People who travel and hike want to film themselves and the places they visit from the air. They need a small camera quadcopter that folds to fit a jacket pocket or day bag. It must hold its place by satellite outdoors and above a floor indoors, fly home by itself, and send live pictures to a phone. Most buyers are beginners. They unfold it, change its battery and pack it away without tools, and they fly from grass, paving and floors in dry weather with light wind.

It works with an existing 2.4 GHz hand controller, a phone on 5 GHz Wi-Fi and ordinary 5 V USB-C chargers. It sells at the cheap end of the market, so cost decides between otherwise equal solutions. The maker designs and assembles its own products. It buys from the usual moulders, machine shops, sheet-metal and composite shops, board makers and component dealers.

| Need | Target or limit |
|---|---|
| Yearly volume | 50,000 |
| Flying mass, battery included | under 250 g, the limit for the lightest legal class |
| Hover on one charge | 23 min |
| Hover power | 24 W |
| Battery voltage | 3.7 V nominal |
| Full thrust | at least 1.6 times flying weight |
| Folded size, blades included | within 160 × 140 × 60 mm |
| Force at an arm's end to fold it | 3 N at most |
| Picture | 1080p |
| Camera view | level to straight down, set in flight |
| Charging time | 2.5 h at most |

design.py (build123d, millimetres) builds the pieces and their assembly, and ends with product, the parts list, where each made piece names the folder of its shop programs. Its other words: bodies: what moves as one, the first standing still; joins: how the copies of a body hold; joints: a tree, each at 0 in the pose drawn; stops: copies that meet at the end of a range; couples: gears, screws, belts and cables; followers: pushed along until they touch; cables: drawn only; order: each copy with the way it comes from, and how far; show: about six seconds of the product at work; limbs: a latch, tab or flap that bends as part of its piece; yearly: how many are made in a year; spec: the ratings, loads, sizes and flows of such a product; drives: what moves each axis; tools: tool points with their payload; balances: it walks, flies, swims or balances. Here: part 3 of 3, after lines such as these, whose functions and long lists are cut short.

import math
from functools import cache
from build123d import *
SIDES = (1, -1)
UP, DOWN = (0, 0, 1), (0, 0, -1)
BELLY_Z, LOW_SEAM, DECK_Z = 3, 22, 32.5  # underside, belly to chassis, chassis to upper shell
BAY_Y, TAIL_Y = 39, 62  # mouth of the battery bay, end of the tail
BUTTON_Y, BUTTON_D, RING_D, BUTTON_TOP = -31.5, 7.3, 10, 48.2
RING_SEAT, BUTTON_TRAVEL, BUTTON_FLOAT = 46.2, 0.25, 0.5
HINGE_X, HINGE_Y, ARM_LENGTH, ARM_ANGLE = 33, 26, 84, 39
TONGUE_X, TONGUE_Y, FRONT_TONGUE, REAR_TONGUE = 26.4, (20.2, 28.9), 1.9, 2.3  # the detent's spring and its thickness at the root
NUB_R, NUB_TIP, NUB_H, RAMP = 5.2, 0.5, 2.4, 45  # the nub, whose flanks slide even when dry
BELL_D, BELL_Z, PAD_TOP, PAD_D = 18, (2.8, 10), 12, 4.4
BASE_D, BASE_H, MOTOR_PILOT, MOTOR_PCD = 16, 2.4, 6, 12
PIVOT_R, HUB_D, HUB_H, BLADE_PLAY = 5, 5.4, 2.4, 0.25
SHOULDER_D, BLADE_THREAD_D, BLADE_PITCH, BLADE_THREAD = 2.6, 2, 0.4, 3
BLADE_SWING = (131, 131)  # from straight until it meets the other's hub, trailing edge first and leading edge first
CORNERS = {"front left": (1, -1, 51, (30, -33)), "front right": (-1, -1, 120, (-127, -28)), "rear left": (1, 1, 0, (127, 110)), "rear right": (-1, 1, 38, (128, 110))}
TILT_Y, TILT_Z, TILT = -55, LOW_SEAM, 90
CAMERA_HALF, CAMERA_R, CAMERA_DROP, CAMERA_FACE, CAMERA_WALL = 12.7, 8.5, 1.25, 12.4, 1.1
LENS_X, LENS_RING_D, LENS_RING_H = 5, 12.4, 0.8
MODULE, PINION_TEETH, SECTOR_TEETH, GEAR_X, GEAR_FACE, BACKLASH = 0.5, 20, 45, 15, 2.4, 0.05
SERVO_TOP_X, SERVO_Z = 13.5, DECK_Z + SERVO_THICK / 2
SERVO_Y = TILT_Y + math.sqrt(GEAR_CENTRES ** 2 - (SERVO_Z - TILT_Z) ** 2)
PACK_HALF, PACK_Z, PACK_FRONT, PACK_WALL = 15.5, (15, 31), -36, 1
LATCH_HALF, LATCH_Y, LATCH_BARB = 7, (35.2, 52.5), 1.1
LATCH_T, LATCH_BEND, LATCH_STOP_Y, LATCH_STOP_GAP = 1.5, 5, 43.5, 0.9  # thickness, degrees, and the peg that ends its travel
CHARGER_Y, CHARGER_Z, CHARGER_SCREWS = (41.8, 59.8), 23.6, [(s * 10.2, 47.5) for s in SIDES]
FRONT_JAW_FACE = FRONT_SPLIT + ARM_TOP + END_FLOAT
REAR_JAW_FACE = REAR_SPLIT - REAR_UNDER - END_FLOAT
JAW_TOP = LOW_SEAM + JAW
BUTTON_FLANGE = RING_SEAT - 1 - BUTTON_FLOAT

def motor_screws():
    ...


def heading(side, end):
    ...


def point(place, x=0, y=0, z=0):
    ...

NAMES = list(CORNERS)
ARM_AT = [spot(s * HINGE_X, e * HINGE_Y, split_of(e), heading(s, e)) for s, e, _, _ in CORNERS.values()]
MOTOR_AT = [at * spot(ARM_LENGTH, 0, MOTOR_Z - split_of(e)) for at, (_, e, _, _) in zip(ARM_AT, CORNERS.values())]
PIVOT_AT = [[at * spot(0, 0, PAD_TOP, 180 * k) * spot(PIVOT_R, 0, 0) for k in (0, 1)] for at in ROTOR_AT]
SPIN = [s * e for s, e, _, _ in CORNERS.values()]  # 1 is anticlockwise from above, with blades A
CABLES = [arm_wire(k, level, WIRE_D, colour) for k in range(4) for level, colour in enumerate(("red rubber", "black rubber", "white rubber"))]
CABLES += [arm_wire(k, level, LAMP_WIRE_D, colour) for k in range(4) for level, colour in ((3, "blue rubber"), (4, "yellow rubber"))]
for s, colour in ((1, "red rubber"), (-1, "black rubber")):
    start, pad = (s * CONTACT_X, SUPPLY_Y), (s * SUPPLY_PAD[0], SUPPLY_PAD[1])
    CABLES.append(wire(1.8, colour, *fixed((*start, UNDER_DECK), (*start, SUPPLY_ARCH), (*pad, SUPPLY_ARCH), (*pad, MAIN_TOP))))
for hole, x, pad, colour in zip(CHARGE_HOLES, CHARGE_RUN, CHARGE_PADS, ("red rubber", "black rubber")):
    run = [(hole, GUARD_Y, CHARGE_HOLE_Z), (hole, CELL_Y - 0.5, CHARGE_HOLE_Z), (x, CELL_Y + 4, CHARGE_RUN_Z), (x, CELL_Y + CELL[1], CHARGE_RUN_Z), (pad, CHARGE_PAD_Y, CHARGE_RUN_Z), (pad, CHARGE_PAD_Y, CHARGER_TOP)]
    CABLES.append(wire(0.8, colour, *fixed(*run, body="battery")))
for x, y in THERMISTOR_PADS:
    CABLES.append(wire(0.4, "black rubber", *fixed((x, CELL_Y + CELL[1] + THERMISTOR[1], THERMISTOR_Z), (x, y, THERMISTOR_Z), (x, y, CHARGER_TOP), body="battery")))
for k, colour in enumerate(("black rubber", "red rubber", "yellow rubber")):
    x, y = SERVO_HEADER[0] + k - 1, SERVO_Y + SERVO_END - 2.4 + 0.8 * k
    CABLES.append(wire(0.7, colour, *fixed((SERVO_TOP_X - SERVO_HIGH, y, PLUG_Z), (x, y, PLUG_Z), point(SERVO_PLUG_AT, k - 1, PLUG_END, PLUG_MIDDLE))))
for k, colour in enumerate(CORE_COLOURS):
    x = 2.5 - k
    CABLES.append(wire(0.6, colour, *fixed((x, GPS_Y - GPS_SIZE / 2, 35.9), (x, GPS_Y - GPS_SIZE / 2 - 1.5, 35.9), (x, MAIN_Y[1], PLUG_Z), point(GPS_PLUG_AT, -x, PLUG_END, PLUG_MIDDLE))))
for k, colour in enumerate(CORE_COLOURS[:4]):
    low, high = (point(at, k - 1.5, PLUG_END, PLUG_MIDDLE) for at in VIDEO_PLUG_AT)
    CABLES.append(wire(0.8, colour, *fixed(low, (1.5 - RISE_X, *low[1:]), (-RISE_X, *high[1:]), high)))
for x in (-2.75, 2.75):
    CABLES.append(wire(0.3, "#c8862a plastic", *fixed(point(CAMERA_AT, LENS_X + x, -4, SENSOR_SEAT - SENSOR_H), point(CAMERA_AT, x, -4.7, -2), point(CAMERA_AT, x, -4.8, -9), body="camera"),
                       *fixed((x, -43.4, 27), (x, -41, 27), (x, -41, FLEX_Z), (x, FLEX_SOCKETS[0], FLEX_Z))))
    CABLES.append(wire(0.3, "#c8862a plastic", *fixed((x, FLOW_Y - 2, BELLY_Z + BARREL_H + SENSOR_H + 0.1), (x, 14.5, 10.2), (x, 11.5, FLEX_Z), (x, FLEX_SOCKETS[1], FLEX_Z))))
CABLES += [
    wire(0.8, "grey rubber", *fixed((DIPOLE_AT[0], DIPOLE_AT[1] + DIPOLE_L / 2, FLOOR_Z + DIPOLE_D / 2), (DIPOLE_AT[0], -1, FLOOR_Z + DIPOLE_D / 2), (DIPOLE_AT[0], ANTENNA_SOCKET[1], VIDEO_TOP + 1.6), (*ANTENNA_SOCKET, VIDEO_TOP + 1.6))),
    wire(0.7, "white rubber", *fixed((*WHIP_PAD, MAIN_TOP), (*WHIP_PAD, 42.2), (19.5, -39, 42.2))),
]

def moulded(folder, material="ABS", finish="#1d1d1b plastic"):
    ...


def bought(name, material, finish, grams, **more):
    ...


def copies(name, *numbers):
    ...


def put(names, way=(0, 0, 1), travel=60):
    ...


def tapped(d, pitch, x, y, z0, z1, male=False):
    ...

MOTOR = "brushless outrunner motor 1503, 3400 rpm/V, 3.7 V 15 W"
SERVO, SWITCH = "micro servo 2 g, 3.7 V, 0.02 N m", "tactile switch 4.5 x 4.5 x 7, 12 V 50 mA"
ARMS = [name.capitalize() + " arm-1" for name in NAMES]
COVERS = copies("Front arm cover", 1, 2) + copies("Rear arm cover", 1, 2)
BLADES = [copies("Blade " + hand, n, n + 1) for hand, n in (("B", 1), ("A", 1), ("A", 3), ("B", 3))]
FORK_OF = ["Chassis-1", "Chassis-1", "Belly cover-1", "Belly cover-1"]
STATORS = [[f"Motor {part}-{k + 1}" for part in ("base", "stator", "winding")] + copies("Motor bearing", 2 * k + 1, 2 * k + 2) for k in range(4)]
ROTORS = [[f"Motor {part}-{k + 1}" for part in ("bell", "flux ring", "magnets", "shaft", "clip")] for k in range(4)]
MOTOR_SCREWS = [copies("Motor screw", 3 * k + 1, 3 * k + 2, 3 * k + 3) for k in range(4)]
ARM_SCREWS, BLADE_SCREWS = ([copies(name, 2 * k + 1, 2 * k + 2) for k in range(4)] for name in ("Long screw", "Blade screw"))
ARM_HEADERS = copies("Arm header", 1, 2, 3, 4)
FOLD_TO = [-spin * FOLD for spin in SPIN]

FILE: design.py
BATTERY = ["Battery tray-1", "Battery top-1", "Cell-1", "Thermistor-1", "Battery socket-1", "Protection board-1", "Charging board-1"] + copies("Cell pad", 1, 2) + copies("Short screw", 4, 5)

BODIES = {"frame": ["Chassis-1"], "battery": BATTERY, "button": ["Power button-1", "Switch plunger-1"], "servo output": ["Servo output-1", "Tilt sector-1", "Short screw-1"],
          "camera": ["Camera front-1", "Camera back-1", "Front camera module-1", "Tilt pinion-1"] + copies("Long screw", 9, 10) + copies("Tilt washer", 1, 2)}
JOINTS, STOPS, LIMBS, FOLLOWERS, DRIVES, JOINS, ARM_GROUPS = [], [], [], [], [], [], []
STRAIGHT, NESTED, STOWED = {}, {}, {}  # blades flung out; blades side by side; and turned for folding, the front pairs inward and the rear ones outward
for k, (name, (side, end, turn, swings)) in enumerate(CORNERS.items()):
    STRAIGHT |= {f"{name} blade {n + 1}": -swung for n, swung in enumerate(swings)}
    NESTED |= {f"{name} blade {n + 1}": 90 * way - swung for n, (swung, way) in enumerate(zip(swings, SIDES))}
    STOWED[f"{name} rotor"] = round((heading(side, end) + (0 if end > 0 else 180 + 4 * SPIN[k]) - turn + 90) % 360 - 180)
for k, (name, (side, end, turn, swings)) in enumerate(CORNERS.items()):
    lamp = [f"Lamp lens-{k + 1}", f"Lamp board-{k + 1}"]
    BODIES[f"{name} arm"] = [ARMS[k], COVERS[k]] + STATORS[k] + MOTOR_SCREWS[k] + ARM_SCREWS[k] + lamp + [f"Wire sleeve-{k + 1}"]
    BODIES[f"{name} bell"] = ROTORS[k] + BLADE_SCREWS[k]
    first = {f"{front} fold": to for front, to in zip(NAMES[:2], FOLD_TO) if end > 0}
    JOINTS.append({"name": f"{name} fold", "type": "hinge", "on": "frame", "moves": f"{name} arm", "at": point(ARM_AT[k]), "axis": UP, "range": sorted((0, FOLD_TO[k])),
                   "after": NESTED | STOWED | first, "holds_by": [FORK_OF[k], ARMS[k]]})
    JOINTS.append({"name": f"{name} rotor", "type": "hinge", "on": f"{name} arm", "moves": f"{name} bell", "at": point(MOTOR_AT[k]), "axis": UP})
    for n in (0, 1):
        BODIES[f"{name} vane {n + 1}"], other = [BLADES[k][n]], f"{name} blade {2 - n}"
        JOINTS.append({"name": f"{name} blade {n + 1}", "type": "hinge", "on": f"{name} bell", "moves": f"{name} vane {n + 1}", "at": point(PIVOT_AT[k][n]), "axis": UP,
                       "range": sorted(way * SPIN[k] * far - swings[n] for way, far in zip((-1, 1), BLADE_SWING)), "after": {other: STRAIGHT[other]}, "holds_by": "load"})
    STOPS += [{"joint": f"{name} fold", "at": at, "between": [ARMS[k], FORK_OF[k]]} for at in (0, FOLD_TO[k])]
    thick, root, top, gives = (REAR_TONGUE, REAR_JAW_FACE, LOW_SEAM, 3.6) if end > 0 else (FRONT_TONGUE, JAW_TOP, FRONT_JAW_FACE, 4.4)
    corners = [(side * x, end * y, z) for x, y, z in ((TONGUE_X - thick - 0.3, TONGUE_Y[0] - 0.3, root + 0.3), (HINGE_X - NUB_R + 0.4, TONGUE_Y[1] + 0.3, top))]
    LIMBS.append({"name": f"{name} detent", "of": FORK_OF[k], "box": [list(map(min, *corners)), list(map(max, *corners))], "at": [side * (TONGUE_X - thick / 2), end * HINGE_Y, root + 0.3], "axis": [0, -side, 0], "range": [0, gives]})
    FOLLOWERS.append({"joint": f"{name} detent", "between": [f"{name} detent", ARMS[k]], "toward": -1})
    DRIVES.append({"joint": f"{name} rotor", "by": [f"Motor stator-{k + 1}", f"Motor bell-{k + 1}"], "rated": 0.006, "peak": 0.01, "speed": 52000})
    JOINS += [[lamp[0], COVERS[k], "glue"], [*lamp, "glue"]]
    ARM_GROUPS += [{"group": f"{name} cover", "steps": [{"put": [COVERS[k]]}, put(lamp[0], UP, 15), put(lamp[1], UP, 15)]},
                   {"group": f"{name} arm", "steps": [{"put": [ARMS[k]]}, put(STATORS[k] + ROTORS[k], UP, 20), put(MOTOR_SCREWS[k], DOWN, 35), put(f"Wire sleeve-{k + 1}", DOWN, 15), put(f"@{name} cover", DOWN, 20), put(ARM_SCREWS[k], DOWN, 20)]}]
JOINTS += [
    {"name": "tilt", "type": "hinge", "on": "frame", "moves": "camera", "at": [0, TILT_Y, TILT_Z], "axis": [1, 0, 0], "range": [0, TILT]},
    {"name": "servo", "type": "hinge", "on": "frame", "moves": "servo output", "at": [SERVO_TOP_X, SERVO_Y, SERVO_Z], "axis": [1, 0, 0]},
    {"name": "press", "type": "slide", "on": "frame", "moves": "button", "at": [0, BUTTON_Y, BUTTON_FLANGE], "axis": DOWN, "range": [0, BUTTON_TRAVEL], "holds_by": ["Switch body-1", "Switch plunger-1"]},
    {"name": "battery slide", "type": "slide", "on": "frame", "moves": "battery", "at": [0, 0, PACK_Z[0]], "axis": [0, 1, 0], "range": [0, BAY_Y - PACK_FRONT], "comes_out": True, "after": {"latch": LATCH_BEND},
     "holds_by": ["Battery tray-1", "Belly cover-1"]},
]
STOPS += [{"joint": "press", "at": BUTTON_TRAVEL, "between": ["Switch plunger-1", "Switch body-1"]},
          {"joint": "battery slide", "at": 0, "between": ["Battery top-1", "Chassis-1"]}]
LIMBS.append({"name": "latch", "of": "Battery tray-1", "box": [[-LATCH_HALF - 0.3, LATCH_Y[0] - 0.3, 10], [LATCH_HALF + 0.3, LATCH_Y[1] - 0.3, CHARGER_Z - 0.5]], "at": [0, LATCH_Y[1] - 0.3, PACK_Z[0] + LATCH_T / 2], "axis": [-1, 0, 0], "range": [0, LATCH_BEND]})
# A rotor takes 5.7 mN m at 6,400 rpm in hover; a full cell drives it to 8,700 rpm, 4 A and 95 g of thrust
# The servo's 0.02 N m, through 20 : 45 and a tenth of loss
DRIVES.append({"joint": "tilt", "by": ["Servo case-1", "Servo output-1"], "rated": 0.004, "peak": 0.008, "speed": 60})
SPINNING = lambda turns: {f"{name} rotor": STOWED[f"{name} rotor"] + 360 * turns * spin for name, spin in zip(NAMES, SPIN)}

product = {
    "name": "Folding GPS camera quadcopter",
    "yearly": 50000,
    "pieces": {
        "Upper shell": moulded("upper_shell"), "Chassis": moulded("chassis"), "Belly cover": moulded("belly_cover"), "Nose bezel": moulded("nose_bezel", finish="black plastic"),
        "Power button": moulded("power_button"), "Light ring": moulded("light_ring", "PC", "white plastic"),
        "Front left arm": moulded("front_left_arm"), "Front right arm": moulded("front_right_arm"), "Rear left arm": moulded("rear_left_arm"), "Rear right arm": moulded("rear_right_arm"),
        "Front arm cover": moulded("front_arm_cover"), "Rear arm cover": moulded("rear_arm_cover"), "Lamp lens": moulded("lamp_lens", "PC", "clear"),
        "Blade A": moulded("blade_a", "PA6-GF30", "#38342f plastic"), "Blade B": moulded("blade_b", "PA6-GF30", "#38342f plastic"),
        "Blade screw": {"folder": "blade_screw", "material": "bolt steel 23MnB4", "finish": "nickel", "threads": [tapped(BLADE_THREAD_D, BLADE_PITCH, 0, 0, -BLADE_PITCH, -BLADE_THREAD, True)]},
        "Camera front": moulded("camera_front"), "Camera back": moulded("camera_back"), "Servo bracket": moulded("servo_bracket"),
        "Tilt pinion": moulded("tilt_pinion", "acetal (POM)", "black plastic"), "Tilt sector": moulded("tilt_sector", "PA6", "white plastic"),
        "Battery tray": moulded("battery_tray"), "Battery top": moulded("battery_top"),
        "Main board": {"folder": "main_board", "material": "FR4", "finish": "blue plastic"}, "Video board": {"folder": "video_board", "material": "FR4", "finish": "green plastic"},
        "Charging board": {"folder": "charging_board", "material": "FR4", "finish": "green plastic"}, "Lamp board": {"folder": "lamp_board", "material": "FR4", "finish": "white plastic"},
        "Cell pad": {"folder": "cell_pad", "material": "foam", "finish": "dark grey foam"}, "GPS tape": {"folder": "gps_tape", "material": "foam", "finish": "white foam"},
        "Protection board": {"folder": "protection_board", "material": "FR4", "finish": "green plastic"}, "Tilt washer": {"folder": "tilt_washer", "material": "foam", "finish": "black foam"},
        "Barometer collar": {"folder": "barometer_collar", "material": "foam", "finish": "white foam"}, "Barometer foam": {"folder": "barometer_foam", "material": "foam", "finish": "dark grey foam"},
        "Motor base": bought(MOTOR, "aluminium", "aluminium", 1.3, threads=[tapped(1.6, 0.35, x - ARM_LENGTH, y, 0, BASE_H) for x, y in motor_screws()]),
        "Motor stator": bought(MOTOR, "steel", "green paint", 1.6), "Motor winding": bought(MOTOR, "copper", "copper", 1.3), "Motor bearing": bought(MOTOR, "steel", "steel", 0.2),
        "Motor bell": bought(MOTOR, "aluminium", "aluminium", 0.7, threads=[tapped(BLADE_THREAD_D, BLADE_PITCH, s * PIVOT_R, 0, PAD_TOP - 0.5, PAD_TOP - 3.2) for s in SIDES]),
        "Motor flux ring": bought(MOTOR, "steel", "nickel", 1.4), "Motor magnets": bought(MOTOR, "steel", "nickel", 1), "Motor shaft": bought(MOTOR, "steel", "steel", 0.28), "Motor clip": bought(MOTOR, "steel", "steel", 0.02),
        "Servo case": bought(SERVO, "PC", "blue plastic", 1.9), "Servo output": bought(SERVO, "acetal", "white plastic", 0.1),
        "Front camera module": bought("camera module 1080p with flex, 2.8 V 0.2 W", "glass", "black glass", 0.7),
        "Downward camera module": bought("optical-flow camera module with flex, 2.8 V 0.1 W", "glass", "black glass", 0.6),
        "GPS module": bought("GPS and compass module with 18 mm patch, 2.7 to 3.6 V 0.1 W", "ceramic", "#c9b69a plastic", 7),
        "Video antenna": bought("5 GHz sleeve dipole with U.FL lead", "brass", "brass", 0.4),
        "Switch body": bought(SWITCH, "PA6", "black plastic", 0.1), "Switch plunger": bought(SWITCH, "PA6", "black plastic", 0.01),
        **{f"{use} {part}": bought(f"JST SH {part}, {pins} pins, 1 A", "PA6", "white plastic", 0.02 * pins) for use, pins in (("Servo", 3), ("Video", 4), ("GPS", 6)) for part in ("header", "plug")},
        **{f"Arm {part}": bought(f"Molex Pico-Lock 1.5 {part}, 5 pins, 3.5 A", "PA6", "black plastic", grams) for part, grams in (("header", 0.18), ("plug", 0.12))},
        "Battery plug": bought("two-blade battery plug, 20 A", "PA6", "black plastic", 0.9), "Battery socket": bought("two-blade battery socket, 20 A", "PA6", "black plastic", 0.8),

        "Cell": bought("lithium polymer pouch cell 122763, 3.7 V 2200 mAh 10C", "aluminium", "aluminium", 39),
        "Grommet": bought("damping grommet 3.2 x 1", "silicone", "orange rubber", 0.04), "Wire sleeve": bought("heat-shrink sleeve 3 x 8", "PVC", "black rubber", 0.03),
        "Spacer": bought("flanged spacer 2 x 1.5 x 2.3", "brass", "brass", 0.06), "Thermistor": bought("NTC thermistor 100 k B4100 with leads", "PA6", "black plastic", 0.02),
        # Motor and blade screws have a dry locking patch on their threads, which are drawn plain
        "Shell screw": {"bought": "TAPPING 1.7x6"}, "Long screw": {"bought": "TAPPING 1.4x6"}, "Short screw": {"bought": "TAPPING 1.4x4"}, "Motor screw": {"bought": "ISO7045 M1.6x4"},
    },
    "bodies": BODIES,
    "joins": JOINS + [
        ["Light ring-1", "Upper shell-1", "glue"], ["Front camera module-1", "Camera front-1", "glue"], ["Downward camera module-1", "Belly cover-1", "glue"],
        ["Tilt pinion-1", "Camera front-1", "press"], ["Video antenna-1", "Belly cover-1", "glue"], ["Barometer collar-1", "Main board-1", "glue"], ["Barometer foam-1", "Barometer collar-1", "glue"],
        ["GPS tape-1", "Chassis-1", "glue"], ["GPS module-1", "GPS tape-1", "glue"], ["Switch body-1", "Main board-1", "solder"],
        ["Servo header-1", "Main board-1", "solder"], ["GPS header-1", "Main board-1", "solder"], ["Video header-1", "Video board-1", "solder"],
        *[[header, "Main board-1", "solder"] for header in ARM_HEADERS + ["Video header-2"]], ["Power button-1", "Switch plunger-1", "press"],
        *[[header.replace("header", "plug"), header, "press"] for header in ARM_HEADERS + ["Servo header-1", "GPS header-1", "Video header-1", "Video header-2"]],
        # The pack is welded ultrasonically
        ["Battery top-1", "Battery tray-1", "weld"], ["Thermistor-1", "Cell-1", "glue"], *[[pad, "Cell-1", "glue"] for pad in copies("Cell pad", 1, 2)],
        ["Cell-1", "Protection board-1", "solder"], ["Battery socket-1", "Protection board-1", "solder"]],
    "joints": JOINTS,
    "stops": STOPS,
    "limbs": LIMBS,
    "followers": FOLLOWERS,
    "couples": [{"follows": "servo", "drive": "tilt", "ratio": -PINION_TEETH / SECTOR_TEETH, "between": ["Tilt sector-1", "Tilt pinion-1"]}],
    "drives": DRIVES,
    "tools": [{"on": "Front camera module-1", "at": [LENS_X, TILT_Y - CAMERA_FACE, TILT_Z], "payload_kg": 0}],
    "balances": True,
    # Rails
    #   VBAT, 3.7 V, 6.5 A in hover and 17 A peak: cell > protection board > socket and plug > two 18 AWG leads > main board, with a 1 milliohm shunt in its return.
    #     The controller reads that shunt and ramps the throttles so as to stay under 18 A. The protection cuts at 30 A at the least, warm and on a sagging cell, and at 55 A as a rule.
    #     The whole loop closes within the pack's first 8 mm, 65 mm from the compass.
    #   VMOT, 3.7 V: VBAT through the main switch, two transistors that the button turns on and the controller holds. Feeds the bridges with their chips, the step-up converter, and the fuses of lamps and servo; all fuses reset themselves.
    #   VSW, 3.7 V, 0.3 A: VBAT through a third transistor on the same latch. Feeds only the regulator and the status lamp.
    #   +3V0, 0.3 A: regulator on the main board, low enough to hold when the cell sags. Feeds controller, sensors, radio and GPS.
    #   +5V, 0.4 A: step-up converter on VMOT, which holds from 2.5 V up. Feeds the video board.
    #   +3V3, 0.5 A: step-down converter on the video board. Feeds the camera chip and its 1.2, 1.8 and 2.8 V rails.
    #   VBUS, 5 V, 1.25 A: USB-C on the pack > switching charger, 1.35 A and 0.45 W of loss, which a thermistor on the cell slows and stops > two 26 AWG leads > protection board.
    # Loads
    #   Each motor, 4 A peak and 3.3 A rms in a phase: its own bridge of six 35 A transistors on VMOT > the arm's plug > three thin-walled 24 AWG wires. No brake or encoder; back-EMF is sensed.
    #   Each arm lamp, 10 mA: 0.1 A fuse and a transistor on the main board > the arm's plug > two cores.
    #   Tilt servo, 0.2 A: 0.5 A fuse > three-core lead with plug. GPS and compass, 40 mA: six-core lead with plug.
    #   Video board, 0.4 A: 0.75 A fuse > four-core lead with two plugs; both cameras reach it by their flexes, and its antenna by a coax.
    #   Held down, the button has the controller drop the latch, which cuts bridges and logic from the cell.
    "cables": CABLES,
    "order": ARM_GROUPS + [
        {"group": "camera", "steps": [{"put": ["Camera front-1"]}, put("Front camera module-1", (0, 1, 0), 20), put("Camera back-1", (0, 1, 0), 15), put(copies("Long screw", 9, 10), (0, 1, 0), 20),
                                      put("Tilt washer-1", (1, 0, 0), 10), put("Tilt washer-2", (-1, 0, 0), 10), put("Tilt pinion-1", (1, 0, 0), 10)]},
        {"group": "servo", "steps": [{"put": ["Servo case-1", "Servo output-1"]}, put("Tilt sector-1", (1, 0, 0), 10), put("Short screw-1", (1, 0, 0), 10)]},
        {"group": "video board", "steps": [{"put": ["Video board-1"]}, put("Video header-1", UP, 10), put("Video plug-1", (-1, 0, 0), 10)]},
        {"group": "main board", "steps": [{"put": ["Main board-1"]}, put(["Switch body-1", "Switch plunger-1"], UP, 10), put(["Servo header-1", "GPS header-1", "Video header-2"] + ARM_HEADERS, UP, 10),
                                          put("Barometer collar-1", UP, 10), put("Barometer foam-1", UP, 10), put("Power button-1", UP, 10), put(copies("Grommet", 1, 2, 3, 4), UP, 10), put(copies("Spacer", 1, 2, 3, 4), UP, 10)]},
        {"group": "lid", "steps": [{"put": ["Upper shell-1"]}, put("Light ring-1", DOWN, 20)]},
        {"group": "cell", "steps": [{"put": ["Protection board-1"]}, put("Battery socket-1", (0, -1, 0), 10), put("Cell-1", (0, 1, 0), 10)]},
        {"group": "battery", "steps": [{"put": ["Battery tray-1"]}, put("@cell", UP, 20), put("Charging board-1", UP, 20), put(copies("Short screw", 4, 5), UP, 20), put(copies("Cell pad", 1, 2) + ["Thermistor-1"], UP, 10), put("Battery top-1", UP, 15)]},
        {"put": ["Belly cover-1"]}, put(["Downward camera module-1", "Video antenna-1"], UP, 30), put("@video board", UP, 30), put(copies("Short screw", 2, 3), UP, 30),
        put("@camera", UP, 30), put("Nose bezel-1", UP, 30), put("@rear left arm", UP, 25), put("@rear right arm", UP, 25),
        put("Chassis-1", UP, 40), put(copies("Shell screw", 3, 4, 5, 6), DOWN, 30), put("@front left arm", UP, 25), put("@front right arm", UP, 25),
        # The battery plug hangs on the main board by its leads, and goes into its pocket just ahead of it
        put("Battery plug-1", UP, 20), put("@main board", UP, 15), put(copies("Long screw", 13, 14, 15, 16), UP, 15),
        put("@servo", UP, 25), put("Servo bracket-1", UP, 20), put(copies("Long screw", 11, 12), UP, 15),
        *[{"put": [f"Arm plug-{k + 1}"], "path": [[5 * side, 0, 0], [0, 0, 15]]} for k, (side, _, _, _) in enumerate(CORNERS.values())],
        {"put": ["Video plug-2"], "path": [[-4, 0, 0], [0, 0, 15]]}, {"put": ["Servo plug-1"], "path": [[0, -4, 0], [0, 0, 15]]}, {"put": ["GPS plug-1"], "path": [[0, 4, 0], [0, 0, 15]]},
        put("GPS tape-1", UP, 15), put("GPS module-1", UP, 15),
        put("@lid", UP, 30), put(copies("Shell screw", 1, 2, 7, 8), DOWN, 45),
        put([pair[0] for pair in BLADES], UP, 15), put([pair[1] for pair in BLADES], UP, 15), put(sum(BLADE_SCREWS, []), UP, 15), put("@battery", (0, 1, 0), 100)],
    "show": [
        {"move": {"press": BUTTON_TRAVEL}, "seconds": 0.2}, {"move": {"press": 0}, "light": True, "seconds": 0.2},
        {"move": STRAIGHT | SPINNING(1), "seconds": 0.8},
        {"move": SPINNING(5) | {"tilt": TILT}, "seconds": 1.5, "steady": True}, {"move": SPINNING(8) | {"tilt": 0}, "seconds": 1.3}, {"move": NESTED, "seconds": 0.4},
        {"move": {f"{name} fold": to for name, to in zip(NAMES[:2], FOLD_TO)}, "seconds": 0.9}, {"move": {f"{name} fold": to for name, to in zip(NAMES[2:], FOLD_TO[2:])}, "seconds": 0.9},
        {"move": {f"{name} rotor": SPINNING(8)[f"{name} rotor"] + 160 * spin for name, spin in zip(NAMES[2:], SPIN[2:])}, "seconds": 0.5}],
    "spec": {"size": [None, None, 52], "grams": 182, "volts": 3.7, "watts": 24, "run_hours": 0.38},
}
